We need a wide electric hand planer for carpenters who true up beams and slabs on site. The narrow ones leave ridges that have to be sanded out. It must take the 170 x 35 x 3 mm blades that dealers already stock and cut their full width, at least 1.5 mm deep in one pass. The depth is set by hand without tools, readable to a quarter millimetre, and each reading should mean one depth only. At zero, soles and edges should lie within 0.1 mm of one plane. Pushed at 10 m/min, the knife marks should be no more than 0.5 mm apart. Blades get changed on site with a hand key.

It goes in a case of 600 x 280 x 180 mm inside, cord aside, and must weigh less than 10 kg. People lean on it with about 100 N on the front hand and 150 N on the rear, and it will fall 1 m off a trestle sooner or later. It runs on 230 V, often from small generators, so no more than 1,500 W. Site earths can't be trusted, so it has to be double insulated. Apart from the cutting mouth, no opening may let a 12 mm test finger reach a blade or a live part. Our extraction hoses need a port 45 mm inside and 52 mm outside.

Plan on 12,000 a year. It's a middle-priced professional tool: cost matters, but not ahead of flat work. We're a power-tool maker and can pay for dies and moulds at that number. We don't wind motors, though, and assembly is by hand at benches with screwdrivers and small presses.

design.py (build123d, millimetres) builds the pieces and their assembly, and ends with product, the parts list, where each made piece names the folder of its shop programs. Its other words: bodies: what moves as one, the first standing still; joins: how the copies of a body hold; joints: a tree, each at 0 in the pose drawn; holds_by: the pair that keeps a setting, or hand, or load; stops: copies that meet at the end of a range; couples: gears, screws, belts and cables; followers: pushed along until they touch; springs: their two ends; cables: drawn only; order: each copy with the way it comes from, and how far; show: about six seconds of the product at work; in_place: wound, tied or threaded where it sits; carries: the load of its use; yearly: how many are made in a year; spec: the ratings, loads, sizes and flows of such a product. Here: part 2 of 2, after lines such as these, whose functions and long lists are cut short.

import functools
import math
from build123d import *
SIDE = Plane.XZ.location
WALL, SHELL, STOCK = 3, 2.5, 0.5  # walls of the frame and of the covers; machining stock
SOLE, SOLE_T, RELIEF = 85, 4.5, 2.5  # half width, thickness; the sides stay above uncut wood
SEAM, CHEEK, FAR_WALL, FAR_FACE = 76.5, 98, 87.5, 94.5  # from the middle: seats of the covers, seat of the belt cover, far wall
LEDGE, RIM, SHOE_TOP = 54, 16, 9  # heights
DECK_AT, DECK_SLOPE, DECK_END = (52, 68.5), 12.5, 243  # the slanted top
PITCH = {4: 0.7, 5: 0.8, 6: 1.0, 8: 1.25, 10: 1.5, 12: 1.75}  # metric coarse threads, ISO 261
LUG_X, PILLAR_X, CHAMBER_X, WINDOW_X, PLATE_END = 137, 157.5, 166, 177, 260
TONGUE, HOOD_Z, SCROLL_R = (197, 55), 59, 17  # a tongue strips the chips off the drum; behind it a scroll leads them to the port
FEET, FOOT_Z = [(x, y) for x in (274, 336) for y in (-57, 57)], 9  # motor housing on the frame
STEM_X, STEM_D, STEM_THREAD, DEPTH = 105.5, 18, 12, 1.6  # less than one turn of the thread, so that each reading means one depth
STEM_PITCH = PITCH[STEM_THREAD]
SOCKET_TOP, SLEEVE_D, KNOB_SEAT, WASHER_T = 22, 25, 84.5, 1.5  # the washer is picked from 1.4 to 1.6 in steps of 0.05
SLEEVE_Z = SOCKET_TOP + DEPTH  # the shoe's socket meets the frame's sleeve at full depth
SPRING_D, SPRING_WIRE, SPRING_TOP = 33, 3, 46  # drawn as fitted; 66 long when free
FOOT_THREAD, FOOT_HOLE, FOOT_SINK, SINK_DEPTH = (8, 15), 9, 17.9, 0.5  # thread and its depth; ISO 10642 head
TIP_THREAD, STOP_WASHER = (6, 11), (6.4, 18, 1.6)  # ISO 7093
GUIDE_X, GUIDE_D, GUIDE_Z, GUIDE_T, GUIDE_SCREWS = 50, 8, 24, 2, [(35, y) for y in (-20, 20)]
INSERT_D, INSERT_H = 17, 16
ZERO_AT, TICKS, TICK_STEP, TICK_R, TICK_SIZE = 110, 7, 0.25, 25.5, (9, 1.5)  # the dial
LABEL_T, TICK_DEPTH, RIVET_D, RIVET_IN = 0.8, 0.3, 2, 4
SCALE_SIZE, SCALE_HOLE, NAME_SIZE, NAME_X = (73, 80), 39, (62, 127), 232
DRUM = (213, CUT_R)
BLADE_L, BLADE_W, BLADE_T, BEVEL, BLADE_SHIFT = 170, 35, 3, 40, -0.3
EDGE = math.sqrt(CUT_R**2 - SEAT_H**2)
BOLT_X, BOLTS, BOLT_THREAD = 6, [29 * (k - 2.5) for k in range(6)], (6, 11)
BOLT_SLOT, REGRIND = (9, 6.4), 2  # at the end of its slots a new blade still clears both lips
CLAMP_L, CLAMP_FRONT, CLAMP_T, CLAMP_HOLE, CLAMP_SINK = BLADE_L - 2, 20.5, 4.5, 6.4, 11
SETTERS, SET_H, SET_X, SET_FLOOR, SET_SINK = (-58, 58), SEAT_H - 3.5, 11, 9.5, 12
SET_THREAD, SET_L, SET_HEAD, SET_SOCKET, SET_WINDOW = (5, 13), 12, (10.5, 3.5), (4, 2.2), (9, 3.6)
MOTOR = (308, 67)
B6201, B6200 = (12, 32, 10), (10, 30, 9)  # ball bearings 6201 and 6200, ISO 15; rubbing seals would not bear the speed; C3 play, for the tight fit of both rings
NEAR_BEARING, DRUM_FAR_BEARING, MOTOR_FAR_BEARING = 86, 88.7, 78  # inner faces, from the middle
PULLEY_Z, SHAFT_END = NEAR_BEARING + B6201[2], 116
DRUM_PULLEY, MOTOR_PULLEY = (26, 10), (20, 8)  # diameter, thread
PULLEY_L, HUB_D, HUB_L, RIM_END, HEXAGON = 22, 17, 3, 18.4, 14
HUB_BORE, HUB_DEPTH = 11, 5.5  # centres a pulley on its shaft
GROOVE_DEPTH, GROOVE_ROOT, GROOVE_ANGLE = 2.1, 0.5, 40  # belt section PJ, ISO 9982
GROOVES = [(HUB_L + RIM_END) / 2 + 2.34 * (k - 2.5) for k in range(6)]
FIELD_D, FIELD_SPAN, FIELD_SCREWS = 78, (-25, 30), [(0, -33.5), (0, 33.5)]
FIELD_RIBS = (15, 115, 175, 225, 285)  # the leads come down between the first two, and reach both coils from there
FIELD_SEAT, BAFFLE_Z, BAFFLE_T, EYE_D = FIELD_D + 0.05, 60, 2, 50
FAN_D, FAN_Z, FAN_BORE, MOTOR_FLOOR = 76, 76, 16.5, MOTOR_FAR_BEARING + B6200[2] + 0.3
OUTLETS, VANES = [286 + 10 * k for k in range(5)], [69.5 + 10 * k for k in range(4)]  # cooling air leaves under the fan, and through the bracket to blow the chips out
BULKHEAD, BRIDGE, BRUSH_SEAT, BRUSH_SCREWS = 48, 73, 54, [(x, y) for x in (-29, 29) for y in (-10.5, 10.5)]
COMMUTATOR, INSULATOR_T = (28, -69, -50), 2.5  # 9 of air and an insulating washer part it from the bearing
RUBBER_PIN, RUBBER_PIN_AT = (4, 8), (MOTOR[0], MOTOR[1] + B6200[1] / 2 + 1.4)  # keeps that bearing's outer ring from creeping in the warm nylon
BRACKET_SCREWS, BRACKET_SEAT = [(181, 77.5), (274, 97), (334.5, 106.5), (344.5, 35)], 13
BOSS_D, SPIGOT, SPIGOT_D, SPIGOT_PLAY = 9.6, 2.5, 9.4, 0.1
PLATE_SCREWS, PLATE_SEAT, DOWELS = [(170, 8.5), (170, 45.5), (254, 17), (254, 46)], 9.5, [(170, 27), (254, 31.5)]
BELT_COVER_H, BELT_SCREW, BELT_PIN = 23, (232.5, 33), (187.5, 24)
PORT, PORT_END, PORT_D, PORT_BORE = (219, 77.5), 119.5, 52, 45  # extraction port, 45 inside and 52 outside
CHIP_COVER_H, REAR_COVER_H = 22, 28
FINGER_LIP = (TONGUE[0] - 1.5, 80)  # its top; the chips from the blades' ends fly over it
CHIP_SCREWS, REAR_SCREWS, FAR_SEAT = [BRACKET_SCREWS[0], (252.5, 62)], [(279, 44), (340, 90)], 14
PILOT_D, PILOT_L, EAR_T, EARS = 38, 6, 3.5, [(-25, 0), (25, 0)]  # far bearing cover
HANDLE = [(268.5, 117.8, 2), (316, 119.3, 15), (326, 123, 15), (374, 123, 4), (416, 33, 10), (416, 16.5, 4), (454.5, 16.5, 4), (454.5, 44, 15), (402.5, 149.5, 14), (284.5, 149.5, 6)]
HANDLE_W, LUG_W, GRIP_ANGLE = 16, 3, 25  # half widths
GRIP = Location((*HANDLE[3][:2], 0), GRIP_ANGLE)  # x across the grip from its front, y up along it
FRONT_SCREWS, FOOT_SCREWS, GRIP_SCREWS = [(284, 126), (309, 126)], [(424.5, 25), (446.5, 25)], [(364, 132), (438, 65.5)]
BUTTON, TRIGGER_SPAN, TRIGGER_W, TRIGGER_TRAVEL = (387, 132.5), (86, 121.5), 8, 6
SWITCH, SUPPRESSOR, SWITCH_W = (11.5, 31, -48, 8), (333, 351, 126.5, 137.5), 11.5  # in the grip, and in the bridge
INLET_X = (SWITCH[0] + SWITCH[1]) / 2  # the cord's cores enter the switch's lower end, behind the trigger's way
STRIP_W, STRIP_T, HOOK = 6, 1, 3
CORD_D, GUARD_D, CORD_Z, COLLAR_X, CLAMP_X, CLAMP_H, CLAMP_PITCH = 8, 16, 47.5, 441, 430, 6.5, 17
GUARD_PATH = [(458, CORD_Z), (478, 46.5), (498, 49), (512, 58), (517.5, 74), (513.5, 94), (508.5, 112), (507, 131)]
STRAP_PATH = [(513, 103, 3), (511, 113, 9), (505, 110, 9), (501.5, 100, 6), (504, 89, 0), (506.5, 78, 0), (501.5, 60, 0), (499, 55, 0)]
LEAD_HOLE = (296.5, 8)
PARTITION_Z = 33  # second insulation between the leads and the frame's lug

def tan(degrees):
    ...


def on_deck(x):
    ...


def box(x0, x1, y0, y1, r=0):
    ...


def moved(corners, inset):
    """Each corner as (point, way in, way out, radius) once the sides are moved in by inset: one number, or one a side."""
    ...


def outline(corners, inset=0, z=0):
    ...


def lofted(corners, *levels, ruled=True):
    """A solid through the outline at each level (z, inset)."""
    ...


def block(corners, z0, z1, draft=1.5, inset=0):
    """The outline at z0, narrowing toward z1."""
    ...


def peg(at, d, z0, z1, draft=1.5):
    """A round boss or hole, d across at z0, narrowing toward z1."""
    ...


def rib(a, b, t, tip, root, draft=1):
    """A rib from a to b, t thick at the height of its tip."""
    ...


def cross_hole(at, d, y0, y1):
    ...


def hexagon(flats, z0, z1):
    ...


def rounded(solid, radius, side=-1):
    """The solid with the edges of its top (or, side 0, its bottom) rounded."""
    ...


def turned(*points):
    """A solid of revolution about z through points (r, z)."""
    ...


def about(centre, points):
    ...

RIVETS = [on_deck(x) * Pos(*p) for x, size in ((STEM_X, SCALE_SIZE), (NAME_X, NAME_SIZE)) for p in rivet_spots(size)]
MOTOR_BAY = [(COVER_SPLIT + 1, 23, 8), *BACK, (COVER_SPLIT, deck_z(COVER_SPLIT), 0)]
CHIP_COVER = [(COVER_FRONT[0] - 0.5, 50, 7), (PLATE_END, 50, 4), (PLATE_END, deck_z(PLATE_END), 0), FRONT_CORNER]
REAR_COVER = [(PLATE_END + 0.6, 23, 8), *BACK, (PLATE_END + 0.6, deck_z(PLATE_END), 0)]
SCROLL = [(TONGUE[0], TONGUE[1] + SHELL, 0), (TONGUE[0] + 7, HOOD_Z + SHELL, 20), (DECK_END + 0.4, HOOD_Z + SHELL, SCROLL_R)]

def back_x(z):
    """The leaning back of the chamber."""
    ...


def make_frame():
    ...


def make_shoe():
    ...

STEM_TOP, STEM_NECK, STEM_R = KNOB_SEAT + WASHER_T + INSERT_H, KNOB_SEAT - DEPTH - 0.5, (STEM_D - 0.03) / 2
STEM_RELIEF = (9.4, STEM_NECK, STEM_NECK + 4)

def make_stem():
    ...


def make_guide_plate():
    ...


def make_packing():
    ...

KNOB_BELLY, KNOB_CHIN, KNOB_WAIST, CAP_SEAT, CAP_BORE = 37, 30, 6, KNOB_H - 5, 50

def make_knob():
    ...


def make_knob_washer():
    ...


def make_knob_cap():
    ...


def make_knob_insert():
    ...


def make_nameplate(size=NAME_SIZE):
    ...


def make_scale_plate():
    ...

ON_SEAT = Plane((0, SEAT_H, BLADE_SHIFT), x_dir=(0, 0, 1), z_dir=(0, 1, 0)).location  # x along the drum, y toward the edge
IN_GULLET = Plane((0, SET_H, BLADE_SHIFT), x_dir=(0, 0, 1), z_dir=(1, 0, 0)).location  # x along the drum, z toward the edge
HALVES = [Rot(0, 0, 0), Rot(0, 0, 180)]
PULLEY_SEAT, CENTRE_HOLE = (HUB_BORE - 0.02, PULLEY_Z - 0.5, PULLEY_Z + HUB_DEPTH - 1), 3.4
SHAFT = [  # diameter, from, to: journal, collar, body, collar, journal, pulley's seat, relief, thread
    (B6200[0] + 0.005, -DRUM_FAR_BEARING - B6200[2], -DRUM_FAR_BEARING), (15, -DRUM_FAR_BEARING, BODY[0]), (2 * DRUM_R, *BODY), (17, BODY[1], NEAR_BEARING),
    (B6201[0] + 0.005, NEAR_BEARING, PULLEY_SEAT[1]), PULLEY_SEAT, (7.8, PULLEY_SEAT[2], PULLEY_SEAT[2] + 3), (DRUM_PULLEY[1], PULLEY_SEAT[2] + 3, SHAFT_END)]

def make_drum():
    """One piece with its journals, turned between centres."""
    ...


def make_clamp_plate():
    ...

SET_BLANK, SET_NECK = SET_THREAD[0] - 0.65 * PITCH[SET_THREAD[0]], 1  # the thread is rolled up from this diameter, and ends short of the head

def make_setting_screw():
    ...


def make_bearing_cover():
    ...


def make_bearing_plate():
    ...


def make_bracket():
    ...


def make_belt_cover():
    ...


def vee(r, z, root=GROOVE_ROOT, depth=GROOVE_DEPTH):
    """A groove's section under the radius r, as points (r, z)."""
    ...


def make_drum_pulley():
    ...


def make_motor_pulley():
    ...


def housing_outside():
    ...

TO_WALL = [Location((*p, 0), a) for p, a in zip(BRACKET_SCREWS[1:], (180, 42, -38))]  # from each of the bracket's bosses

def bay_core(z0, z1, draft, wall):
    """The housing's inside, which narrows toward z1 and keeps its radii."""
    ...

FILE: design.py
@functools.cache
def housing_rooms():  # the near and the far room, which narrow toward the bulkhead
    bosses, face, seat = BRACKET_SCREWS[1:], -BULKHEAD - WALL, MOTOR_FLOOR
    with BuildPart() as far:
        add(block(box(200, 400, 0, 200), -seat - 5, face, 0))
        add([place * block(box(-6, 16, -6, 6, 5), SEAM - 22, face - 1, -0.7) for place in TO_WALL])  # air ways behind the bracket's bosses
        add(bay_core(-seat - 6, SEAM, 0.55, 1.5), mode=Mode.INTERSECT)
        tower = block(box(MOTOR[0] - 19.5, MOTOR[0] + 19.5, MOTOR[1] - 23, MOTOR[1] + 23, 2), face, -BRIDGE, 1)
        add([tower, peg(MOTOR, B6200[1] + 6, -BRIDGE, -seat - SHELL, 1), peg(RUBBER_PIN_AT, RUBBER_PIN[0] + 5, -BRIDGE, -seat - SHELL, 1)], mode=Mode.SUBTRACT)
        # webs tie the bridge to all four walls
        webs = [((-60, k * 21.2), (60, k * 21.2)) for k in (-1, 1)] + [((k * 11, -60), (k * 11, 60)) for k in (-1, 1)]
        add([rib(*about(MOTOR, ends), 1.6, -BRIDGE, face, 0.6) for ends in webs], mode=Mode.SUBTRACT)
        add([peg(p, BOSS_D, -SEAM, face, -1) for p in REAR_SCREWS] + [peg(p, 6.5, -BRUSH_SEAT, face, -2) for p in about(MOTOR, BRUSH_SCREWS)], mode=Mode.SUBTRACT)
        add([peg(p, 4.1, -SEAM, face - 1, 0.5) for p in REAR_SCREWS] + [peg(p, 2.5, -BRUSH_SEAT, 9 - BRUSH_SEAT, 0.5) for p in about(MOTOR, BRUSH_SCREWS)])
    with BuildPart() as near:
        add(bay_core(SEAM, -BULKHEAD, 0.65, WALL))
        ribs = [Location((*MOTOR, 0), a) * rib((FIELD_D / 2 - 0.08, 0), (70, 0), 1.8, FIELD_SPAN[1] - 15, -BULKHEAD, 0.55) for a in FIELD_RIBS]
        ribs += [place * rib((0, 0), (12, 0), t, SEAM, SEAM - 22) for place, t in zip(TO_WALL, (2, 9.4, 9.4))]
        add(ribs + [peg(p, BOSS_D + 0.6, SEAM, SEAM - 22, -1) for p in bosses], mode=Mode.SUBTRACT)
        add([peg(p, BOSS_D, FIELD_SPAN[0], -BULKHEAD, -1) for p in about(MOTOR, FIELD_SCREWS)] + [peg(p, 6.5, 11 - BRUSH_SEAT, -BULKHEAD, -2) for p in about(MOTOR, BRUSH_SCREWS)], mode=Mode.SUBTRACT)
        add([peg(p, 4.2, SEAM + SPIGOT, SEAM - 19, 0.5) for p in bosses] + [peg(p, 4.2, FIELD_SPAN[0], -BULKHEAD, 0.5) for p in about(MOTOR, FIELD_SCREWS)])
        add(block(box(MOTOR[0] - 22, MOTOR[0] + 22, MOTOR[1] - 20, MOTOR[1] + 20), -BULKHEAD, WALL - BRIDGE, 1))  # leaves a bridge over the commutator
        add([peg(MOTOR, B6200[1] - STOCK, 4 - BRIDGE, -seat, 1), peg(RUBBER_PIN_AT, RUBBER_PIN[0] - 0.3, -seat, 4 - BRIDGE, -0.5), peg(MOTOR, 20, -seat, -seat - SHELL, 1)])
    return SIDE * near.part, SIDE * far.part


@functools.cache
def housing_moulding():
    with BuildPart() as housing:
        add(housing_outside())
        add([cross_hole(MOTOR, B6200[1] + 14, SEAM, MOTOR_FLOOR + SHELL + 1), *(SIDE * peg(p, SPIGOT_D + 0.7, SEAM + SPIGOT, SEAM, -1) for p in BRACKET_SCREWS[1:])])
        for room in housing_rooms():
            add(room, mode=Mode.SUBTRACT)
        add([block(box(x - 3, x + 3, 3 - FAN_Z, 17 - FAN_Z, 1.5), 18, 28, 3) for x in OUTLETS], mode=Mode.SUBTRACT)
    return housing.part


def make_motor_housing():
    with BuildPart() as housing:
        add(housing_moulding())
        add([cross_hole(MOTOR, B6200[1], BULKHEAD, MOTOR_FLOOR), SIDE * peg(MOTOR, FIELD_SEAT, *FIELD_SPAN, 0)], mode=Mode.SUBTRACT)  # both seats, in line
        add([near(p, SEAM) * make_ring(SPIGOT_D, BOSS_D + 3, SPIGOT) for p in BRACKET_SCREWS[1:]], mode=Mode.SUBTRACT)  # the spigots are cut true to them
        add([cross_hole(p, 4.5, -5, 5) for p in FRONT_SCREWS] + [place * peg((0, 0), RIVET_D, 1, -4, 0) for place in RIVETS if place.position.X > DECK_END], mode=Mode.SUBTRACT)
    return housing.part


@functools.cache
def baffle_outside():
    with BuildPart() as baffle:
        add(block(MOTOR_BAY, BAFFLE_Z, BAFFLE_Z - BAFFLE_T, 2, WALL + 0.8))
        add([peg(p, 13.8, BAFFLE_Z - BAFFLE_T, FIELD_SPAN[1], 1) for p in about(MOTOR, FIELD_SCREWS)])
        add([peg(MOTOR, EYE_D, 0, SEAM, 0), *(place * block(box(-6.2, 16, -6.2, 6.2, 5), 0, SEAM, 0) for place in TO_WALL)], mode=Mode.SUBTRACT)
    return baffle.part


def make_baffle():  # makes the fan draw its air along the motor; its legs stand under the field's screws
    with BuildPart() as baffle:
        add(baffle_outside())
        add([peg(p, d, BAFFLE_Z, z, draft) for p in about(MOTOR, FIELD_SCREWS) for d, z, draft in ((10.8, FIELD_SPAN[1] + BAFFLE_T, 1), (6.2, FIELD_SPAN[1], 1))], mode=Mode.SUBTRACT)
    return baffle.part


def make_insulating_washer():  # its hub bears on the inner ring only
    with BuildPart() as washer:
        add([peg((0, 0), COMMUTATOR[0], 0, INSULATOR_T - 1, 2), peg((0, 0), B6200[0] + 5, 0, INSULATOR_T, 2)])
        Hole(B6200[0] / 2 + 0.05)
    return washer.part


def make_fan():  # the armature is balanced with it
    with BuildPart() as fan:
        add([peg((0, 0), FAN_D, 0, 2, 2), peg((0, 0), FAN_BORE + 6, 2, 14, 1)])
        with PolarLocations(0, 12):  # the blades stand on the hub, and keep the disc flat at speed
            add(rib((FAN_BORE / 2 + 2, 0), (FAN_D / 2 - 0.6, 0), 1.3, 14, 1, 1))
        Hole(FAN_BORE / 2)
    return fan.part


# Far side; z runs toward the belt side, so these covers rise toward -z

def chip_box(wall=0):
    """The chip cover's body, whose front leans back."""
    high = CHIP_COVER_H - wall
    return lofted(CHIP_COVER, (0, wall), (-high, [wall + high * tan(a) for a in (1.2, 1.2, 1.2, 16)]))


def scroll_room(z0, z1, inset0, inset1):
    """The scroll's section, open at the front and the top."""
    corners = [*SCROLL, (back_x(120) - SHELL, 120, 0), (TONGUE[0], 120, 0)]
    return lofted(corners, *((z, [inset] * 3 + [0, 0]) for z, inset in ((z0, inset0), (z1, inset1))))


@functools.cache
def chip_cover_outside():
    with BuildPart() as cover:
        add([rounded(chip_box(), 2.5, 0), peg(PORT, PORT_D, SEAM - PORT_END, 5 - CHIP_COVER_H, -0.6)])
        spout = peg(PORT, PORT_BORE, SEAM - PORT_END, -CHIP_COVER_H, 0.6)
        mouth = peg(PORT, PORT_BORE - 1, -CHIP_COVER_H, SHELL + 0.1 - CHIP_COVER_H, 2) & scroll_room(-CHIP_COVER_H - 1, 0, 0.3, 1)
        add([peg(p, 11, -FAR_SEAT, -CHIP_COVER_H - 1, -2) for p in CHIP_SCREWS] + [spout, mouth], mode=Mode.SUBTRACT)
    return cover.part


def make_chip_cover():
    with BuildPart() as room:
        add(rounded(chip_box(SHELL), 1, 0))
        add([peg(p, d, z, -CHIP_COVER_H, -1) for p in CHIP_SCREWS for d, z in ((10.5, 0), (15, SHELL - FAR_SEAT))], mode=Mode.SUBTRACT)
        add([peg(p, 5.8, 0, -FAR_SEAT, 0.6) for p in CHIP_SCREWS])
        # the scroll runs on over the drum's end to the port; its floor and the lip on its front edge keep a finger from the blades
        add(scroll_room(0, -CHIP_COVER_H, -1.9, -2.2) - scroll_room(1, -CHIP_COVER_H - 1, -0.3, 0), mode=Mode.SUBTRACT)
        add(rib(TONGUE, FINGER_LIP, 1.5, 0, -CHIP_COVER_H, 0.7), mode=Mode.SUBTRACT)
        add([block(box(PILLAR_X, x, 40, LEDGE + 0.7), 0, z, 1) for x, z in ((back_x(50) + 1.3, SEAM - FAR_FACE - 0.5), (PLATE_END + 2, -1.3))])  # clears the far wall and the post
    return chip_cover_outside() - room.part


@functools.cache
def rear_cover_outside():
    with BuildPart() as cover:
        add(rounded(block(REAR_COVER, 0, -REAR_COVER_H, 2), 3.5, 0))
        add([peg(p, 10.5, -FAR_SEAT, -REAR_COVER_H - 1, -1.5) for p in REAR_SCREWS], mode=Mode.SUBTRACT)
        with BuildSketch(Plane.XY.offset(-REAR_COVER_H)), Locations(MOTOR), GridLocations(8, 30, 6, 2):  # air inlets
            SlotOverall(26, 4.5, rotation=90)
        extrude(amount=SHELL + 0.5, taper=3, mode=Mode.SUBTRACT)
    return cover.part

def make_rear_cover():
    with BuildPart() as room:
        add(rounded(block(REAR_COVER, 0, SHELL - REAR_COVER_H, 2, SHELL), 1, 0))
        add([peg(p, d, z, -REAR_COVER_H, -1.5) for p in REAR_SCREWS for d, z in ((9.6, 0), (14.5, SHELL - FAR_SEAT))], mode=Mode.SUBTRACT)
        add([peg(p, 5.5, 0, -FAR_SEAT, 0.6) for p in REAR_SCREWS])
    return rear_cover_outside() - room.part


# Handle

def grip_round(wall=0):
    """What rounds off the front of the grip."""
    cut = [(404, 37, 0), (HANDLE[4][0] - 1.9, 37, 0), (HANDLE[3][0], 122.5, 0), (360, 122.5, 0)]
    return lofted(cut, *((z - wall * 0.8, [-wall - z / 8, -wall * 0.7 - back, -wall - z / 30, 0]) for z, back in ((2, -0.6), (7, 1.3), (11, 4.2), (14.3, 8.5), (16.5, 13.5))), ruled=False)


def strip_line():
    """The middle of the bright strip: hook, front, top, back, hook."""
    (back, up, _, _), (top, _, down, _) = list(moved(HANDLE, STRIP_T / 2))[-2:]
    start, end = top + down * 31, back - up * 13
    return [start + down.rotate(Axis.Z, 90) * HOOK, start, top, back, end, end + up.rotate(Axis.Z, 90) * HOOK], [1.5, HANDLE[-1][2] - STRIP_T / 2, HANDLE[-2][2] - STRIP_T / 2, 1.5]


def make_strip():
    points, radii = strip_line()
    with BuildPart() as strip:
        with BuildSketch():
            with BuildLine():
                FilletPolyline(*points, radius=radii)
            trace(line_width=STRIP_T)
        extrude(amount=STRIP_W, both=True)
    return strip.part


@functools.cache
def handle_outside(near):
    with BuildPart() as half:
        add(rounded(block(HANDLE, 0, HANDLE_W), 3))
        add(grip_round(), mode=Mode.SUBTRACT)
        if near:
            add([peg(p, 8, HANDLE_W - 2.5, HANDLE_W + 1, -3) for p in FRONT_SCREWS + FOOT_SCREWS + GRIP_SCREWS], mode=Mode.SUBTRACT)
            add(peg(BUTTON, 17.5, HANDLE_W, HANDLE_W - 3, 25), mode=Mode.SUBTRACT)
    return half.part

def handle_half(near):
    screws = [(p, LUG_W) for p in FRONT_SCREWS + FOOT_SCREWS] + [(p, 0) for p in GRIP_SCREWS]
    cradles, roof = [(GRIP, box(*SWITCH)), (Location(), box(*SUPPRESSOR))], HANDLE_W - SHELL
    points, _ = strip_line()
    hooks = [(bend, (tip - bend).normalized()) for tip, bend in (points[:2], points[:3:-1])]
    clamp = [(CLAMP_X, CORD_Z + k * CLAMP_PITCH / 2) for k in (-1, 1)]
    with BuildPart() as room:
        add(block(HANDLE, 0, roof, 1.5, SHELL + 0.1) - grip_round(SHELL))
        solid = [peg(p, 8.4, z, HANDLE_W, -1) for p, z in screws] + [place * (block(cradle, TRIGGER_W + 0.7, HANDLE_W, -1, -2) - block(cradle, SWITCH_W, HANDLE_W, 1, 1.2)) for place, cradle in cradles]
        solid += [rib(tuple(bend)[:2], tuple(bend + way * (HOOK + 2.2))[:2], STRIP_T + 4.8, 0, HANDLE_W) for bend, way in hooks]  # 2 of wall all round the strip's hooks
        solid += [rib((HANDLE[4][0] - 4, PARTITION_Z), (HANDLE[6][0], PARTITION_Z), 1.8, 0, HANDLE_W)]
        solid += [rib((x, PARTITION_Z), (x, CORD_Z + 13), 1.8, 0, HANDLE_W) for x in (COLLAR_X - 1.3, COLLAR_X + 4.3)]
        if near:
            solid += [peg(p, 11.5, roof - 2.2, HANDLE_W, -2) for p, _ in screws] + [peg(BUTTON, 19, SWITCH_W, HANDLE_W, -10)]
        else:
            solid += [peg(p, 7.4, 0, HANDLE_W, -1) for p in clamp] + [rib((CLAMP_X, PARTITION_Z), clamp[1], 2, 3.4, HANDLE_W)]
        add(solid, mode=Mode.SUBTRACT)
        add([peg(p, 4.5, 0, roof, 0.6) if near else peg(p, 3.3, 0, roof, 0.5) for p, _ in screws])
        add([peg(BUTTON, 7.8, 0, HANDLE_W, 0.6)] if near else [peg(p, 2.9, 0, roof - 1, 0.5) for p in clamp])
        add([place * block(cradle, SWITCH_W, 0, -1, -0.1) for place, cradle in cradles])
        # openings for the trigger, the two lugs, the leads and the cord guard
        add(block(box(365, 400, TRIGGER_SPAN[0] - 0.5, TRIGGER_SPAN[1] + 0.5), 0, TRIGGER_W + 0.3, 1) & GRIP * block(box(-5, SWITCH[0], -60, 5), 0, HANDLE_W, 1))
        add([block(box(a[0] - 5.3, b[0] + 5.3, a[1] - 12, a[1] + 3), 0, LUG_W + 0.5, 2) - peg(a, 8.4, LUG_W, 9, -1) - peg(b, 8.4, LUG_W, 9, -1) for a, b in (FRONT_SCREWS, FOOT_SCREWS)])
        add(block(box(LEAD_HOLE[0] - 5, LEAD_HOLE[0] + 5, 115, 125), 0, LEAD_HOLE[1] + 4, 1))
        add([Solid.make_cylinder(d / 2, length, Plane((x, CORD_Z, 0), z_dir=(1, 0, 0))) for d, x, length in ((CORD_D + 2, COLLAR_X - 4, 5), (GUARD_D - 1, COLLAR_X + 1, 20))])
        # rebate and blind pockets for the strip
        span = [(*tuple(p)[:2], 0) for p in (points[0], points[5], points[4] * 2 - points[5], Vector(410, 160), Vector(270, 160), points[1] * 2 - points[0])]
        add(block(span, 0, STRIP_W + 0.1, 1) - block(HANDLE, 0, HANDLE_W, -1, STRIP_T + 0.12))
        add([rib(tuple(bend + way * (HOOK + 0.15))[:2], tuple(bend - way * HOOK)[:2], STRIP_T + 0.8, STRIP_W + 0.1, 0) for bend, way in hooks])
    return handle_outside(near) - room.part


def make_handle_left():
    return handle_half(True)


def make_handle_right():
    return handle_half(False).mirror(Plane.XY)


def make_cord_clamp():
    with BuildPart() as clamp:
        add(block(box(-3.7, 3.7, -CLAMP_PITCH / 2 - 3.7, CLAMP_PITCH / 2 + 3.7, 3.5), CLAMP_H, 0, 1))
        add([peg((0, k * CLAMP_PITCH / 2), 3.9, 0, CLAMP_H, 0.6) for k in (-1, 1)], mode=Mode.SUBTRACT)
        add(Solid.make_cylinder(CORD_D / 2, 10, Plane((-5, 0, -0.6), z_dir=(1, 0, 0))), mode=Mode.SUBTRACT)
    return clamp.part


# Bought parts

def make_screw(d, length, head, high):
    """A pan head screw with a cross recess."""
    with BuildPart() as screw:
        add(turned((0, -length), (0.38 * d, -length), (d / 2, 0.12 * d - length), (d / 2, 0), (head / 2, 0), (head / 2, high), (0, high)))
        fillet(screw.edges().filter_by(GeomType.CIRCLE).sort_by(Axis.Z)[-1], 0.55 * high)
        add([Rot(0, 0, a) * lofted(box(-0.5 * d, 0.5 * d, -0.1 * d, 0.1 * d), (high, 0), (0.3 * high, [0, 0.3 * d, 0, 0.3 * d])) for a in (0, 90)], mode=Mode.SUBTRACT)
    return screw.part


def make_bolt():
    with BuildPart() as bolt:
        add(turned((0, -16), (3, -16), (3, 0), (5.25, 0), (5.25, 0.5), (4.7, 1.4), (2.2, 3.3), (0, 3.3)))
        add(hexagon(4, 1.3, 3.3), mode=Mode.SUBTRACT)
    return bolt.part


def make_stem_screw():
    d = FOOT_THREAD[0]
    return turned((0, -20), (d / 2, -20), (d / 2, (d - FOOT_SINK) / 2), (FOOT_SINK / 2, 0), (0, 0)) - hexagon(5, -3.5, 0)


def make_blade():  # high-speed steel, sold in pairs of one weight
    with BuildPart() as blade:
        with BuildSketch(Plane.YZ):
            Polygon((EDGE - BLADE_W, 0), (EDGE, 0), (EDGE - BLADE_T / tan(BEVEL), BLADE_T), (EDGE - BLADE_W, BLADE_T), align=None)
        extrude(amount=BLADE_L / 2, both=True)
        with BuildSketch():
            with Locations(*((x, BOLT_X - REGRIND + (BOLT_SLOT[0] - BOLT_THREAD[0]) / 2) for x in BOLTS)):
                SlotOverall(*BOLT_SLOT, rotation=90)
            with Locations(*((x, SET_X + SET_HEAD[1] / 2) for x in SETTERS)):
                RectangleRounded(*SET_WINDOW, 0.5)
        extrude(amount=BLADE_T, mode=Mode.SUBTRACT)
    return blade.part


def make_ring(bore, outside, width):
    return peg((0, 0), outside, 0, width, 0) - peg((0, 0), bore, 0, width, 0)


def make_bearing(bore, outside, width):
    """Its inner and its outer ring."""
    return make_ring(bore, bore + 6.4, width), make_ring(bore + 6.6, outside, width)


def make_pin(d, length):
    return turned((0, 0), (0.4 * d, 0), (d / 2, 0.1 * d), (d / 2, length - 0.1 * d), (0.4 * d, length), (0, length))


def make_rivet():
    return turned((0, -4), (RIVET_D / 2, -4), (RIVET_D / 2, 0), (2, 0), (1.8, 0.6), (1, 1.1), (0, 1.25))


def make_belt():  # stretched 5 per cent
    """Its back and six ribs, wrapped round both pulleys."""
    def band(out, z):
        run, r0, r1 = Vector(MOTOR) - Vector(DRUM), DRUM_PULLEY[0] / 2 + out, MOTOR_PULLEY[0] / 2 + out
        way = run.normalized()
        a, b = (way.rotate(Axis.Z, k * math.degrees(math.acos((r0 - r1) / run.length))) for k in (1, -1))
        p, q = Vector(*DRUM, z), Vector(*MOTOR, z)
        return Wire([Edge.make_three_point_arc(p + a * r0, p - way * r0, p + b * r0), Edge.make_line(p + b * r0, q + b * r1),
                     Edge.make_three_point_arc(q + b * r1, q + way * r1, q + a * r1), Edge.make_line(q + a * r1, p + a * r0)])

    inner = [p for z in GROOVES for p in vee(0.1, z, GROOVE_ROOT + 0.3, GROOVE_DEPTH - 0.3)]
    low, high = inner[0][1], inner[-1][1]
    return Solid.make_loft([band(2, low), band(2, high)], True) - Solid.make_loft([band(*p) for p in inner], True)


def make_field():
    with BuildPart() as field:
        add(Pos(0, 0, FIELD_SPAN[0]) * make_ring(47, FIELD_D, FIELD_SPAN[1] - FIELD_SPAN[0]))
        with Locations(*FIELD_SCREWS):
            Hole(2.6)
        coil = Face(SIDE * outline(box(25, 35, FIELD_SPAN[0] - 14, FIELD_SPAN[1] + 14, 4)))
        add([Rot(0, 0, a) * Solid.revolve(coil, 110, Axis.Z) for a in (-55, 125)])
    return field.part


def make_armature():
    z0, z1 = FIELD_SPAN
    tail, shoulder = -MOTOR_FAR_BEARING - B6200[2], INSULATOR_T - MOTOR_FAR_BEARING
    steps = [(B6200[0], tail, shoulder), (FAN_BORE + 0.08, shoulder, NEAR_BEARING), (B6201[0], NEAR_BEARING, PULLEY_SEAT[1]), PULLEY_SEAT, (MOTOR_PULLEY[1], PULLEY_SEAT[2], SHAFT_END)]
    with BuildPart() as armature:
        add([peg((0, 0), d, a, b, 0) for d, a, b in steps + [(46, z0, z1), COMMUTATOR]])  # shaft, core, commutator
        add(turned((0, COMMUTATOR[2]), (12, COMMUTATOR[2]), (21, z0 - 13), (21, z1 + 12), (12, z1 + 19), (0, z1 + 19)))  # winding
        add(block(box(-6, 6, -0.8, 0.8), tail, tail + 2, 0), mode=Mode.SUBTRACT)  # a screwdriver holds it here while the pulley is turned
    return armature.part


def make_brush_holder():
    x, y = BRUSH_SCREWS[-1]
    with BuildPart() as holder:
        add([block(box(16, 36, -5, 5), -52.5, -68.5, 0), block(box(14, 16, -3.25, 3.25), -54, -67.5, 0), block(box(x - 3.5, x + 3.5, -y - 3.5, y + 3.5, 3), -BRUSH_SEAT, -BRUSH_SEAT - 2, 0)])
        with Locations((x, -y), (x, y)):
            Hole(1.6)
    return holder.part


def make_switch():
    with BuildPart() as switch:
        add(GRIP * block(box(*SWITCH), -SWITCH_W, SWITCH_W, 0))
        add(peg(BUTTON, 7, SWITCH_W, HANDLE_W + 1, 0))  # lock-on button
        fillet(switch.edges().sort_by(Axis.Z)[-1], 2)
        add(Solid.make_cylinder(3.1, 22, Plane((385, 104, 0), z_dir=(1, 0, 0))), mode=Mode.SUBTRACT)
    return switch.part


def make_trigger():
    low, high = TRIGGER_SPAN
    back = [(HANDLE[3][0] + SWITCH[0] / math.cos(math.radians(GRIP_ANGLE)) + (HANDLE[3][1] - z) * tan(GRIP_ANGLE) - TRIGGER_TRAVEL, z, 0) for z in TRIGGER_SPAN]
    with BuildPart() as trigger:
        corners, scoop = [(371, low, 3), *back, (371.5, high, 2), (372, 107, 22), (364.5, 95, 4)], [0, 0, 0, 2.5, 4.5, 2.5]
        add(lofted(corners, (-TRIGGER_W, scoop), (4 - TRIGGER_W, 0), (TRIGGER_W - 4, 0), (TRIGGER_W, scoop)))  # the finger's face is bevelled on both sides
        add(Solid.make_cylinder(3, 15, Plane((385, 104, 0), z_dir=(1, 0, 0))))
    return trigger.part


def make_cord_guard():
    with BuildPart() as guard:
        with BuildLine() as path:
            Line((COLLAR_X + 15, CORD_Z), GUARD_PATH[0])
            Spline(*GUARD_PATH, tangents=((1, 0), (0.1, 1)))
        with BuildSketch(Plane(path.line @ 0, z_dir=(1, 0, 0))):
            Circle(GUARD_D / 2)
            Circle(CORD_D / 2 + 0.3, mode=Mode.SUBTRACT)
        sweep(path=path.line)
        root = Plane((COLLAR_X, CORD_Z, 0), z_dir=(1, 0, 0)).location
        add(block(box(COLLAR_X, COLLAR_X + 3, CORD_Z - 9, CORD_Z + 9), SHELL + 0.1 - HANDLE_W, HANDLE_W - SHELL - 0.1, 0))  # flange
        add(root * peg((0, 0), GUARD_D - 1, 0, 15, 0))
        add(root * peg((0, 0), CORD_D + 0.6, 0, 15, 0), mode=Mode.SUBTRACT)
        add(Solid.make_torus(GUARD_D / 2 - 0.5, 2.2, Plane((*GUARD_PATH[-1], 0), z_dir=(0.1, 1, 0))))
        strap = Edge.make_spline([Vector(p) for p in STRAP_PATH])  # holds the coiled cord
        add(Solid.sweep(Face(Wire.make_circle(1.2, Plane(strap @ 0, z_dir=strap % 0))), strap))
    return guard.part


def near(at, y):
    """On the belt side, y from the middle, z outward."""
    return SIDE * Pos(*at, y)


def far(at, y):
    return SIDE * Pos(*at, -y) * Rot(180, 0, 0)


def under(at, z):
    return Pos(*at, z) * Rot(180, 0, 0)


if __name__ == "__main__":
    m4x8, m4x10, m4x16 = (make_screw(4, length, 8, 3.1) for length in (8, 10, 16))
    m5x16, m5x20 = (make_screw(5, length, 9.5, 3.7) for length in (16, 20))
    t48x16, t48x25, t48x70 = (make_screw(4.8, length, 9.1, 4) for length in (16, 25, 70))
    t39, t35, t29 = make_screw(3.9, 25, 7.4, 3.2), make_screw(3.5, 16, 6.6, 2.9), make_screw(2.9, 9.5, 5.5, 2.4)
    (inner_6201, outer_6201), (inner_6200, outer_6200) = make_bearing(*B6201), make_bearing(*B6200)
    blade, clamp_plate, bolt, rivet, dowel, holder = make_blade(), make_clamp_plate(), make_bolt(), make_rivet(), make_pin(4, 12), make_brush_holder()
    setter, washer = make_setting_screw(), make_ring(5.3, 10, 1)
    cutter, motor = near(DRUM, 0), near(MOTOR, 0)
    knob = Location((STEM_X, 0, KNOB_SEAT + WASHER_T), ZERO_AT)
    near_bearings = [near(p, NEAR_BEARING) for p in (DRUM, MOTOR)]
    far_bearings = [far(DRUM, DRUM_FAR_BEARING), far(MOTOR, MOTOR_FAR_BEARING)]
    assembly = Compound(children=[
        make_frame(),  # Frame-1
        make_shoe(),  # Front shoe-1
        Pos(STEM_X, 0, 0) * make_stem(),  # Stem-1
        under((STEM_X, 0), SINK_DEPTH) * make_stem_screw(),  # Stem screw with thread lock-1
        Pos(GUIDE_X, 0, 2) * make_pin(GUIDE_D, 24),  # Guide pin-1
        Pos(0, 0, GUIDE_Z - GUIDE_T) * make_guide_plate(),  # Guide plate-1
        *[under(p, GUIDE_Z - GUIDE_T) * m4x8 for p in GUIDE_SCREWS],  # Guide plate screw with thread lock
        Pos(0, 0, SHOE_TOP) * make_packing(),  # Packing-1
        Pos(STEM_X, 0, SHOE_TOP) * make_ring(SPRING_D - 2 * SPRING_WIRE, SPRING_D, SPRING_TOP - SHOE_TOP),  # Depth spring-1
        Pos(STEM_X, 0, STEM_TOP) * make_ring(*STOP_WASHER),  # Stop washer-1
        Pos(STEM_X, 0, STEM_TOP + STOP_WASHER[2]) * make_screw(TIP_THREAD[0], 10, 12, 4.6),  # Stop screw with thread lock-1
        Pos(STEM_X, 0, KNOB_SEAT) * make_knob_washer(),  # Knob washer-1
        knob * make_knob(),  # Knob-1
        knob * make_knob_insert(),  # Knob insert-1
        knob * Pos(0, 0, CAP_SEAT) * make_knob_cap(),  # Knob cap-1
        on_deck(STEM_X) * make_scale_plate(),  # Scale plate-1
        on_deck(NAME_X) * make_nameplate(),  # Nameplate-1
        *[place * Pos(0, 0, LABEL_T) * rivet for place in RIVETS],  # Drive rivet
        cutter * make_drum(),  # Drum-1
        *[cutter * h * ON_SEAT * blade for h in HALVES],  # Blade
        *[cutter * h * ON_SEAT * Pos(0, 0, BLADE_T) * clamp_plate for h in HALVES],  # Clamp plate
        *[cutter * h * ON_SEAT * Pos(x, BOLT_X, BLADE_T + CLAMP_T) * bolt for h in HALVES for x in BOLTS],  # Blade bolt
        *[cutter * h * IN_GULLET * Pos(x, 0, SET_X) * setter for h in HALVES for x in SETTERS],  # Setting screw
        *[place * inner_6201 for place in near_bearings],  # Inner ring 6201
        *[place * outer_6201 for place in near_bearings],  # Outer ring 6201
        *[place * inner_6200 for place in far_bearings],  # Inner ring 6200
        *[place * outer_6200 for place in far_bearings],  # Outer ring 6200
        far(DRUM, FAR_FACE) * make_bearing_cover(),  # Bearing cover-1
        *[far(p, FAR_FACE + EAR_T) * m4x10 for p in about(DRUM, EARS)],  # Bearing cover screw with thread lock
        *[near(p, SOLE - 6) * dowel for p in DOWELS],  # Dowel
        near((0, 0), SOLE) * make_bearing_plate(),  # Bearing plate-1
        *[near(p, SOLE + PLATE_SEAT) * m4x16 for p in PLATE_SCREWS],  # Plate screw
        make_motor_housing(),  # Motor housing-1
        *[under(p, SOLE_T) * t48x16 for p in FEET],  # Housing screw
        motor * make_field(),  # Field-1
        SIDE * make_baffle(),  # Baffle-1
        *[near(p, FIELD_SPAN[1] + BAFFLE_T) * t48x70 for p in about(MOTOR, FIELD_SCREWS)],  # Field screw
        motor * make_armature(),  # Armature-1
        far(MOTOR, MOTOR_FAR_BEARING - INSULATOR_T) * make_insulating_washer(),  # Insulating washer-1
        near(RUBBER_PIN_AT, -MOTOR_FLOOR) * make_pin(*RUBBER_PIN),  # Rubber pin-1
        near(MOTOR, FAN_Z) * Rot(180, 0, 0) * make_fan(),  # Fan-1
        *[motor * h * holder for h in HALVES],  # Brush holder

        *[far(p, BRUSH_SEAT + 2) * t29 for p in about(MOTOR, BRUSH_SCREWS)],  # Brush holder screw
        near((0, 0), SEAM) * make_bracket(),  # Bracket-1
        *[near(p, SEAM + BRACKET_SEAT) * washer for p in BRACKET_SCREWS],  # Bracket washer
        near(BRACKET_SCREWS[0], SEAM + BRACKET_SEAT + 1) * m5x20,  # Frame screw-1
        *[near(p, SEAM + BRACKET_SEAT + 1) * t48x25 for p in BRACKET_SCREWS[1:]],  # Cover screw
        near(DRUM, PULLEY_Z) * make_drum_pulley(),  # Drum pulley-1
        near(MOTOR, PULLEY_Z) * make_motor_pulley(),  # Motor pulley-1
        near((0, 0), PULLEY_Z) * make_belt(),  # Belt-1
        near(BELT_PIN, CHEEK - 7.5) * make_pin(4, 10),  # Cover pin-1
        near((0, 0), CHEEK) * make_belt_cover(),  # Belt cover-1
        near(BELT_SCREW, CHEEK + BELT_COVER_H - 2) * make_ring(5.3, 15, 1),  # Belt cover washer-1
        near(BELT_SCREW, CHEEK + BELT_COVER_H - 1) * m5x16,  # Belt cover screw-1
        near((0, 0), -SEAM) * make_chip_cover(),  # Chip cover-1
        *[far(p, SEAM + FAR_SEAT) * m5x20 for p in CHIP_SCREWS],  # Frame screw
        near((0, 0), -SEAM) * make_rear_cover(),  # Rear cover-1
        *[far(p, SEAM + FAR_SEAT) * t48x25 for p in REAR_SCREWS],  # Cover screw
        SIDE * make_handle_left(),  # Handle left-1
        SIDE * make_handle_right(),  # Handle right-1
        SIDE * make_strip(),  # Handle strip-1
        *[near(p, HANDLE_W - 2.5) * t39 for p in FRONT_SCREWS + FOOT_SCREWS + GRIP_SCREWS],  # Handle screw
        SIDE * make_switch(),  # Switch-1
        SIDE * make_trigger(),  # Trigger-1
        SIDE * block(box(*SUPPRESSOR), -SWITCH_W, SWITCH_W, 0),  # Suppressor-1
        SIDE * make_cord_guard(),  # Cord guard-1
        near((CLAMP_X, CORD_Z), 0) * make_cord_clamp(),  # Cord clamp-1

        *[near((CLAMP_X, CORD_Z + k * CLAMP_PITCH / 2), CLAMP_H) * t35 for k in (-1, 1)],  # Cord clamp screw
    ])


def copies(name, count):
    return [f"{name}-{k + 1}" for k in range(count)]


def made(folder, material, finish):
    return {"folder": folder, "material": material, "finish": finish}


def at(point, y):
    """A point of the side view, y from the middle."""
    return [point[0], y, point[1]]


def put(names, way, travel):
    return {"put": [names] if isinstance(names, str) else names, "from": way, "travel": travel}


def thread(d, male, start, end, place=Location()):
    """A thread along the z of place."""
    return {"male": male, "d": d, "pitch": PITCH[d], "from": list((place * Pos(0, 0, start)).position), "to": list((place * Pos(0, 0, end)).position)}


def wire(colour, *points, d=2.4):
    return {"d": d, "finish": f"{colour} plastic", "through": [["frame", list(p)] for p in points]}


GREY, TEAL, BLACK = "#9fb3be paint", "#128391", "#121214 plastic"
CAST, NYLON, FREE_CUTTING = "aluminium A380", "PA6-GF30 V0", "free-cutting steel 11SMnPb30"
UP, DOWN, NEAR, FAR = [0, 0, 1], [0, 0, -1], [0, -1, 0], [0, 1, 0]
SWITCH_UNIT = "trigger switch, two poles, 250 V 12 A, with lock-on button"
KNOB_TURN = 360 * DEPTH / STEM_PITCH
SETTER_THREADS = [thread(SET_THREAD[0], False, 0, -SET_THREAD[1], h * IN_GULLET * Pos(x, 0, SET_FLOOR)) for h in HALVES for x in SETTERS]


def on_switch(x, y, side):
    return tuple((SIDE * GRIP * Pos(x, y, side)).position)


def leads(k):
    """One pole: from the cord to the switch, on to a field coil, and from there to a brush. The suppressor lies on the motor's side of the switch, where the windings drain it."""
    x, z = MOTOR
    colour, y = ("brown", "blue")[k > 0], LEAD_HOLE[1] + 1.4 * k
    return [wire(colour, (CLAMP_X - 4, 1.5 * k, CORD_Z), (419, 3 * k, 53), on_switch(INLET_X - 5, -68, -4 * k), on_switch(INLET_X, SWITCH[2], -5 * k)),
            wire(colour, on_switch(SWITCH[0], 5, -5 * k), (374, 4 * k, 139), (360, 4 * k, 141.5), (315, y, 140), (LEAD_HOLE[0] + 2, y, 133), (LEAD_HOLE[0], y, 117), (LEAD_HOLE[0] + 1.4 * k, y + 1, 112), (LEAD_HOLE[0] + 2 + 2 * k, 20, 109), (x + 4 * k, 33, z + 41), (x + 12 * k, 35, z + 30), (x + 19.5 * k, 34, z + 24)),
            wire("black", (x + 20 * k, 36, z + 17), (x + 16 * k, 44, z + 16), (x + 16.5 * k, 54, z + 13), (x + 21 * k, 60, z + 9), (x + 22 * k, 61, z + 5), d=2),
            wire("black", (SUPPRESSOR[1], 7 * k, 135), (357, 7 * k, 137.5), (366, 7 * k, 138), (375, 7 * k, 135), on_switch(SWITCH[0], 5, -5 * k), d=1.2)]


product = {
    "name": "Electric hand planer, 170 mm",
    "yearly": 12000,
    "pieces": {
        "Frame": made("frame", CAST, GREY),
        "Front shoe": made("shoe", CAST, GREY),
        "Stem": made("stem", FREE_CUTTING, "blackened steel") | {"threads": [thread(STEM_THREAD, True, STEM_RELIEF[2], STEM_TOP)]},
        "Guide plate": made("guide_plate", "steel DC01", "zinc steel"),
        "Packing": made("packing", "foam", "black foam"),
        "Depth spring": made("depth_spring", "spring steel", "blackened steel"),
        "Knob": made("knob", "bakelite", BLACK),
        "Knob insert": made("knob_insert", "brass C360", "brass") | {"threads": [thread(STEM_THREAD, False, 0, INSERT_H)]},
        "Knob washer": made("knob_washer", "steel DC01", "zinc steel"),
        "Knob cap": made("knob_cap", "ABS", BLACK),
        "Scale plate": made("scale_plate", "aluminium 5052-H32", "aluminium"),
        "Nameplate": made("nameplate", "aluminium 5052-H32", "aluminium"),
        "Drum": made("drum", "steel C45", "blackened steel") | {"threads": [thread(DRUM_PULLEY[1], True, *SHAFT[-1][1:]), *SETTER_THREADS]},
        "Clamp plate": made("clamp_plate", "aluminium 6061-T6", "aluminium"),
        "Setting screw": made("setting_screw", "bolt steel 23MnB4", "blackened steel") | {"threads": [thread(SET_THREAD[0], True, -SET_NECK, -SET_L)]},
        "Bearing cover": made("bearing_cover", CAST, GREY),
        "Bearing plate": made("bearing_plate", CAST, GREY),
        "Motor housing": made("motor_housing", NYLON, TEAL + " plastic"),
        "Baffle": made("baffle", NYLON, BLACK),
        "Insulating washer": made("insulating_washer", NYLON, BLACK),
        "Fan": made("fan", "PA6-GF30", BLACK),
        "Bracket": made("bracket", CAST, TEAL + " paint"),
        "Drum pulley": made("drum_pulley", FREE_CUTTING, "blackened steel") | {"threads": [thread(DRUM_PULLEY[1], False, HUB_DEPTH, PULLEY_L)]},
        "Motor pulley": made("motor_pulley", FREE_CUTTING, "blackened steel") | {"threads": [thread(MOTOR_PULLEY[1], False, HUB_DEPTH, PULLEY_L)]},  # a left-hand thread
        "Belt cover": made("belt_cover", CAST, "#a9b8c2 paint"),
        "Chip cover": made("chip_cover", "PA6-GF30", TEAL + " plastic"),
        "Rear cover": made("rear_cover", NYLON, TEAL + " plastic"),
        "Handle left": made("handle_left", NYLON, BLACK),
        "Handle right": made("handle_right", NYLON, BLACK),
        "Handle strip": made("handle_strip", "stainless steel 430", "chrome"),
        "Cord clamp": made("cord_clamp", NYLON, BLACK),
        "Blade": {"bought": "planer blade HSS 170 x 35 x 3, slotted, hardened and ground", "finish": "steel", "material": "high-speed steel", "grams": 128},
        "Field": {"bought": "wound field of a universal motor 230 V 1200 W", "finish": "steel", "material": "steel", "grams": 1350},
        "Armature": {"bought": "armature of a universal motor 230 V 1200 W 19500 rpm, shaft insulated up to both bearings, knurled fan seat, left-hand thread", "finish": "copper", "material": "steel", "grams": 1100,
                     "threads": [thread(MOTOR_PULLEY[1], True, PULLEY_SEAT[2], SHAFT_END)]},  # a left-hand thread
        "Brush holder": {"bought": "brush holder with spring and carbon brush 6.5 x 13.5", "finish": BLACK, "material": "bakelite", "grams": 12},
        "Switch": {"bought": SWITCH_UNIT, "finish": BLACK, "material": "PA6", "grams": 35},
        "Trigger": {"bought": SWITCH_UNIT, "finish": "#202224 plastic", "material": "PA6", "grams": 8},
        "Suppressor": {"bought": "suppression capacitor X2 0.22 uF 275 V", "finish": "yellow plastic", "material": "PP", "grams": 5},
        "Cord guard": {"bought": "cord guard for 8 mm cord, long, with square flange", "finish": "black rubber", "material": "rubber", "grams": 28},
        "Belt": {"bought": "ribbed belt 6PJ265, elastic", "finish": "black rubber", "material": "rubber", "grams": 14},
        "Rubber pin": {"bought": "rubber cord NBR 4 x 8", "finish": "black rubber", "material": "rubber", "grams": 0.1},
        "Stop washer": {"bought": "large washer ISO 7093 M6", "finish": "zinc steel", "material": "steel", "grams": 2.8},
        "Belt cover washer": {"bought": "large washer ISO 7093 M5", "finish": "zinc steel", "material": "steel", "grams": 1.2},
        "Drive rivet": {"bought": "grooved pin with round head ISO 8746 2 x 4", "finish": "nickel", "material": "steel", "grams": 0.2},
        **{f"{ring} ring {size}": {"bought": f"BEARING {size}-2RZ C3", "finish": "steel", "material": "steel", "grams": grams} for size in (6200, 6201) for ring, grams in (("Inner", 10), ("Outer", 25))},
        **{name: {"bought": standard} for name, standard in {
            "Guide pin": "ISO2338 8x24", "Dowel": "ISO2338 4x12", "Cover pin": "ISO2338 4x10", "Blade bolt": "ISO7380 M6x16", "Bracket washer": "ISO7089 M5",
            "Guide plate screw with thread lock": "ISO7045 M4x8", "Bearing cover screw with thread lock": "ISO7045 M4x10", "Plate screw": "ISO7045 M4x16",
            "Belt cover screw": "ISO7045 M5x16", "Stop screw with thread lock": "ISO7045 M6x10", "Stem screw with thread lock": "ISO10642 M8x20", "Frame screw": "ISO7045 M5x20",
            "Housing screw": "TAPPING 4.8x16", "Cover screw": "TAPPING 4.8x25", "Field screw": "TAPPING 4.8x70",
            "Handle screw": "TAPPING 3.9x25", "Cord clamp screw": "TAPPING 3.5x16", "Brush holder screw": "TAPPING 2.9x9.5"}.items()},
    },
    "bodies": {
        "frame": ["Frame-1"],
        "shoe": ["Front shoe-1", "Stem-1", "Stem screw with thread lock-1", "Stop washer-1", "Stop screw with thread lock-1", "Guide pin-1", "Packing-1"],
        "knob": ["Knob-1", "Knob insert-1", "Knob cap-1"],
        "drum": ["Drum-1", "Drum pulley-1", "Inner ring 6201-1", "Inner ring 6200-1", *copies("Blade", 2), *copies("Clamp plate", 2), *copies("Blade bolt", 12), *copies("Setting screw", 4)],
        "armature": ["Armature-1", "Insulating washer-1", "Fan-1", "Motor pulley-1", "Inner ring 6201-2", "Inner ring 6200-2"],
        "trigger": ["Trigger-1"],
    },
    "joins": [
        ["Guide pin-1", "Front shoe-1", "press"], ["Knob-1", "Knob insert-1", "overmould"], ["Knob cap-1", "Knob-1", "glue"],
        ["Fan-1", "Armature-1", "press"], ["Rubber pin-1", "Motor housing-1", "press"], ["Cover pin-1", "Bearing plate-1", "press"],
        *([f"Inner ring {size}-{k}", shaft, "press"] for size in (6200, 6201) for k, shaft in ((1, "Drum-1"), (2, "Armature-1"))),
        ["Outer ring 6201-1", "Bearing plate-1", "press"], ["Outer ring 6201-2", "Bracket-1", "press"],
        *([name, "Frame-1", "press"] for name in copies("Dowel", 2)),
        *([name, "Frame-1" if place.position.X < DECK_END else "Motor housing-1", "press"] for name, place in zip(copies("Drive rivet", 8), RIVETS)),
    ],
    "joints": [
        {"name": "shoe", "type": "slide", "on": "frame", "moves": "shoe", "at": [STEM_X, 0, SLEEVE_Z], "axis": UP, "range": [0, DEPTH]},
        {"name": "knob", "type": "screw", "on": "shoe", "moves": "knob", "at": [STEM_X, 0, KNOB_SEAT], "axis": DOWN, "pitch": STEM_PITCH, "range": [0, KNOB_TURN], "holds_by": ["Knob-1", "Knob washer-1"]},
        {"name": "motor", "type": "hinge", "on": "frame", "moves": "armature", "at": at(MOTOR, 0), "axis": FAR},
        {"name": "drum", "type": "hinge", "on": "frame", "moves": "drum", "at": at(DRUM, 0), "axis": FAR},
        {"name": "trigger", "type": "slide", "on": "frame", "moves": "trigger", "at": [390, 0, 104], "axis": [1, 0, 0], "range": [0, TRIGGER_TRAVEL]},
    ],
    "stops": [{"joint": "knob", "at": 0, "between": ["Knob insert-1", "Stop washer-1"]},
              {"joint": "shoe", "at": 0, "between": ["Knob-1", "Knob washer-1"]}, {"joint": "shoe", "at": DEPTH, "between": ["Front shoe-1", "Frame-1"]},
              {"joint": "trigger", "at": TRIGGER_TRAVEL, "between": ["Trigger-1", "Switch-1"]}],
    "followers": [{"joint": "shoe", "between": ["Knob-1", "Knob washer-1"], "toward": -1}],
    "couples": [{"follows": "drum", "drive": "motor", "between": ["Drum pulley-1", "Motor pulley-1"], "belt": "Belt-1"}],
    "springs": [{"copy": "Depth spring-1", "from": ["shoe", [STEM_X, 0, SHOE_TOP]], "to": ["frame", [STEM_X, 0, SPRING_TOP]]}],
    # the cord runs on to a two-pin plug: the tool is double insulated and has no earth
    "cables": [{"d": CORD_D, "finish": "black rubber", "through": [["frame", at(p, 0)] for p in [(CLAMP_X - 5, CORD_Z), (COLLAR_X, CORD_Z), *GUARD_PATH, (517, 141), (536, 148), (559, 150.5), (583, 151)]]}, *leads(-1), *leads(1)],
    "order": [
        {"put": ["Frame-1"]}, put("Guide plate-1", DOWN, 40), put(copies("Guide plate screw with thread lock", 2), DOWN, 40), put(copies("Dowel", 2), NEAR, 20),
        put("Bearing cover-1", FAR, 20), put(copies("Bearing cover screw with thread lock", 2), FAR, 20),
        # each 6201 is pressed into its casting by the outer ring, and then onto its shaft by the inner ring, through the pulley's hole
        {"group": "plate", "steps": [{"put": ["Bearing plate-1"]}, put(["Inner ring 6201-1", "Outer ring 6201-1"], FAR, 20), put("Cover pin-1", NEAR, 15)]},
        {"group": "cutter", "steps": [
            {"put": ["Drum-1"]}, put(copies("Setting screw", 4)[:2], [1, 0, 0], 30), put(copies("Setting screw", 4)[2:], [-1, 0, 0], 30),
            *(put(names, way, 30) for k, way in enumerate((UP, DOWN)) for names in (f"Blade-{k + 1}", f"Clamp plate-{k + 1}", copies("Blade bolt", 12)[6 * k:6 * k + 6])),
            put("@plate", NEAR, 40), put(["Inner ring 6200-1", "Outer ring 6200-1"], FAR, 15), put("Drum pulley-1", NEAR, 30)]},
        put("@cutter", NEAR, 200), put(copies("Plate screw", 4), NEAR, 25),
        put("Motor housing-1", UP, 130), put(copies("Housing screw", 4), DOWN, 25), put("Rubber pin-1", NEAR, 170), put("Field-1", NEAR, 140), put("Baffle-1", NEAR, 60), put(copies("Field screw", 2), NEAR, 130),
        {"group": "bracket", "steps": [{"put": ["Bracket-1"]}, put(["Inner ring 6201-2", "Outer ring 6201-2"], FAR, 25)]},
        {"group": "rotor", "steps": [{"put": ["Armature-1"]}, put("Fan-1", NEAR, 60), put("@bracket", NEAR, 45), put("Insulating washer-1", FAR, 15),
                                     put(["Inner ring 6200-2", "Outer ring 6200-2"], FAR, 15), put("Motor pulley-1", NEAR, 30)]},
        put("@rotor", NEAR, 190), put(copies("Bracket washer", 4), NEAR, 20), put(["Frame screw-1", *copies("Cover screw", 3)], NEAR, 35),
        *({"put": [f"Brush holder-{k + 1}"], "path": [[x, 0, 0], [0, 45, 0]]} for k, x in enumerate((6, -6))), put(copies("Brush holder screw", 4), FAR, 45),
        {"put": ["Belt-1"], "in_place": "wound"}, put("Belt cover-1", NEAR, 30), put("Belt cover washer-1", NEAR, 10), put("Belt cover screw-1", NEAR, 20),  # the endless belt is rolled onto the pulleys
        put(["Scale plate-1", "Nameplate-1"], UP, 20), put(copies("Drive rivet", 8), [-tan(DECK_SLOPE), 0, 1], 15),
        # the knob is pressed round its insert in the mould
        {"group": "knob", "steps": [{"put": ["Knob insert-1"]}, put("Knob-1", UP, 25), put("Knob washer-1", DOWN, 10), put("Stem-1", DOWN, 25),
                                    put("Stop washer-1", UP, 45), put("Stop screw with thread lock-1", UP, 55), put("Knob cap-1", UP, 15)]},
        {"group": "shoe", "steps": [{"put": ["Front shoe-1"]}, put("Guide pin-1", UP, 20), put("Packing-1", UP, 25), put("Depth spring-1", UP, 25)]},
        put("@knob", UP, 85), put("@shoe", DOWN, 50), put("Stem screw with thread lock-1", DOWN, 25),
        put("Handle right-1", FAR, 30), {"group": "switch", "steps": [{"put": ["Switch-1", "Trigger-1"]}]}, put("@switch", NEAR, 40), put("Suppressor-1", NEAR, 40), put("Cord guard-1", NEAR, 30),
        put("Cord clamp-1", NEAR, 20), put(copies("Cord clamp screw", 2), NEAR, 25), put("Handle strip-1", NEAR, 20), put("Handle left-1", NEAR, 30), put(copies("Handle screw", 6), NEAR, 35),
        put("Chip cover-1", FAR, 30), put(copies("Frame screw", 3)[1:], FAR, 35), put("Rear cover-1", FAR, 30), put(copies("Cover screw", 5)[3:], FAR, 35),
    ],
    "show": [{"move": {"knob": KNOB_TURN}, "seconds": 1.5}, {"move": {"trigger": TRIGGER_TRAVEL}, "seconds": 0.5}, {"move": {"motor": 1872}, "seconds": 3, "steady": True},
             {"move": {"trigger": 0}, "seconds": 0.4}, {"move": {"knob": 0}, "seconds": 1}],
    "carries": [{"on": ["Knob-1"], "newtons": 100}, {"on": ["Handle left-1", "Handle right-1"], "newtons": 150}],
    "spec": {"size": [None, 232, 152], "grams": 8800, "volts": 230, "watts": 1200, "rpm": 19500, "use": "hand-held", "drop_mm": 1000, "work": [{"drive": "knob", "by": "hand", "out": "shoe", "travel": DEPTH}]},
}
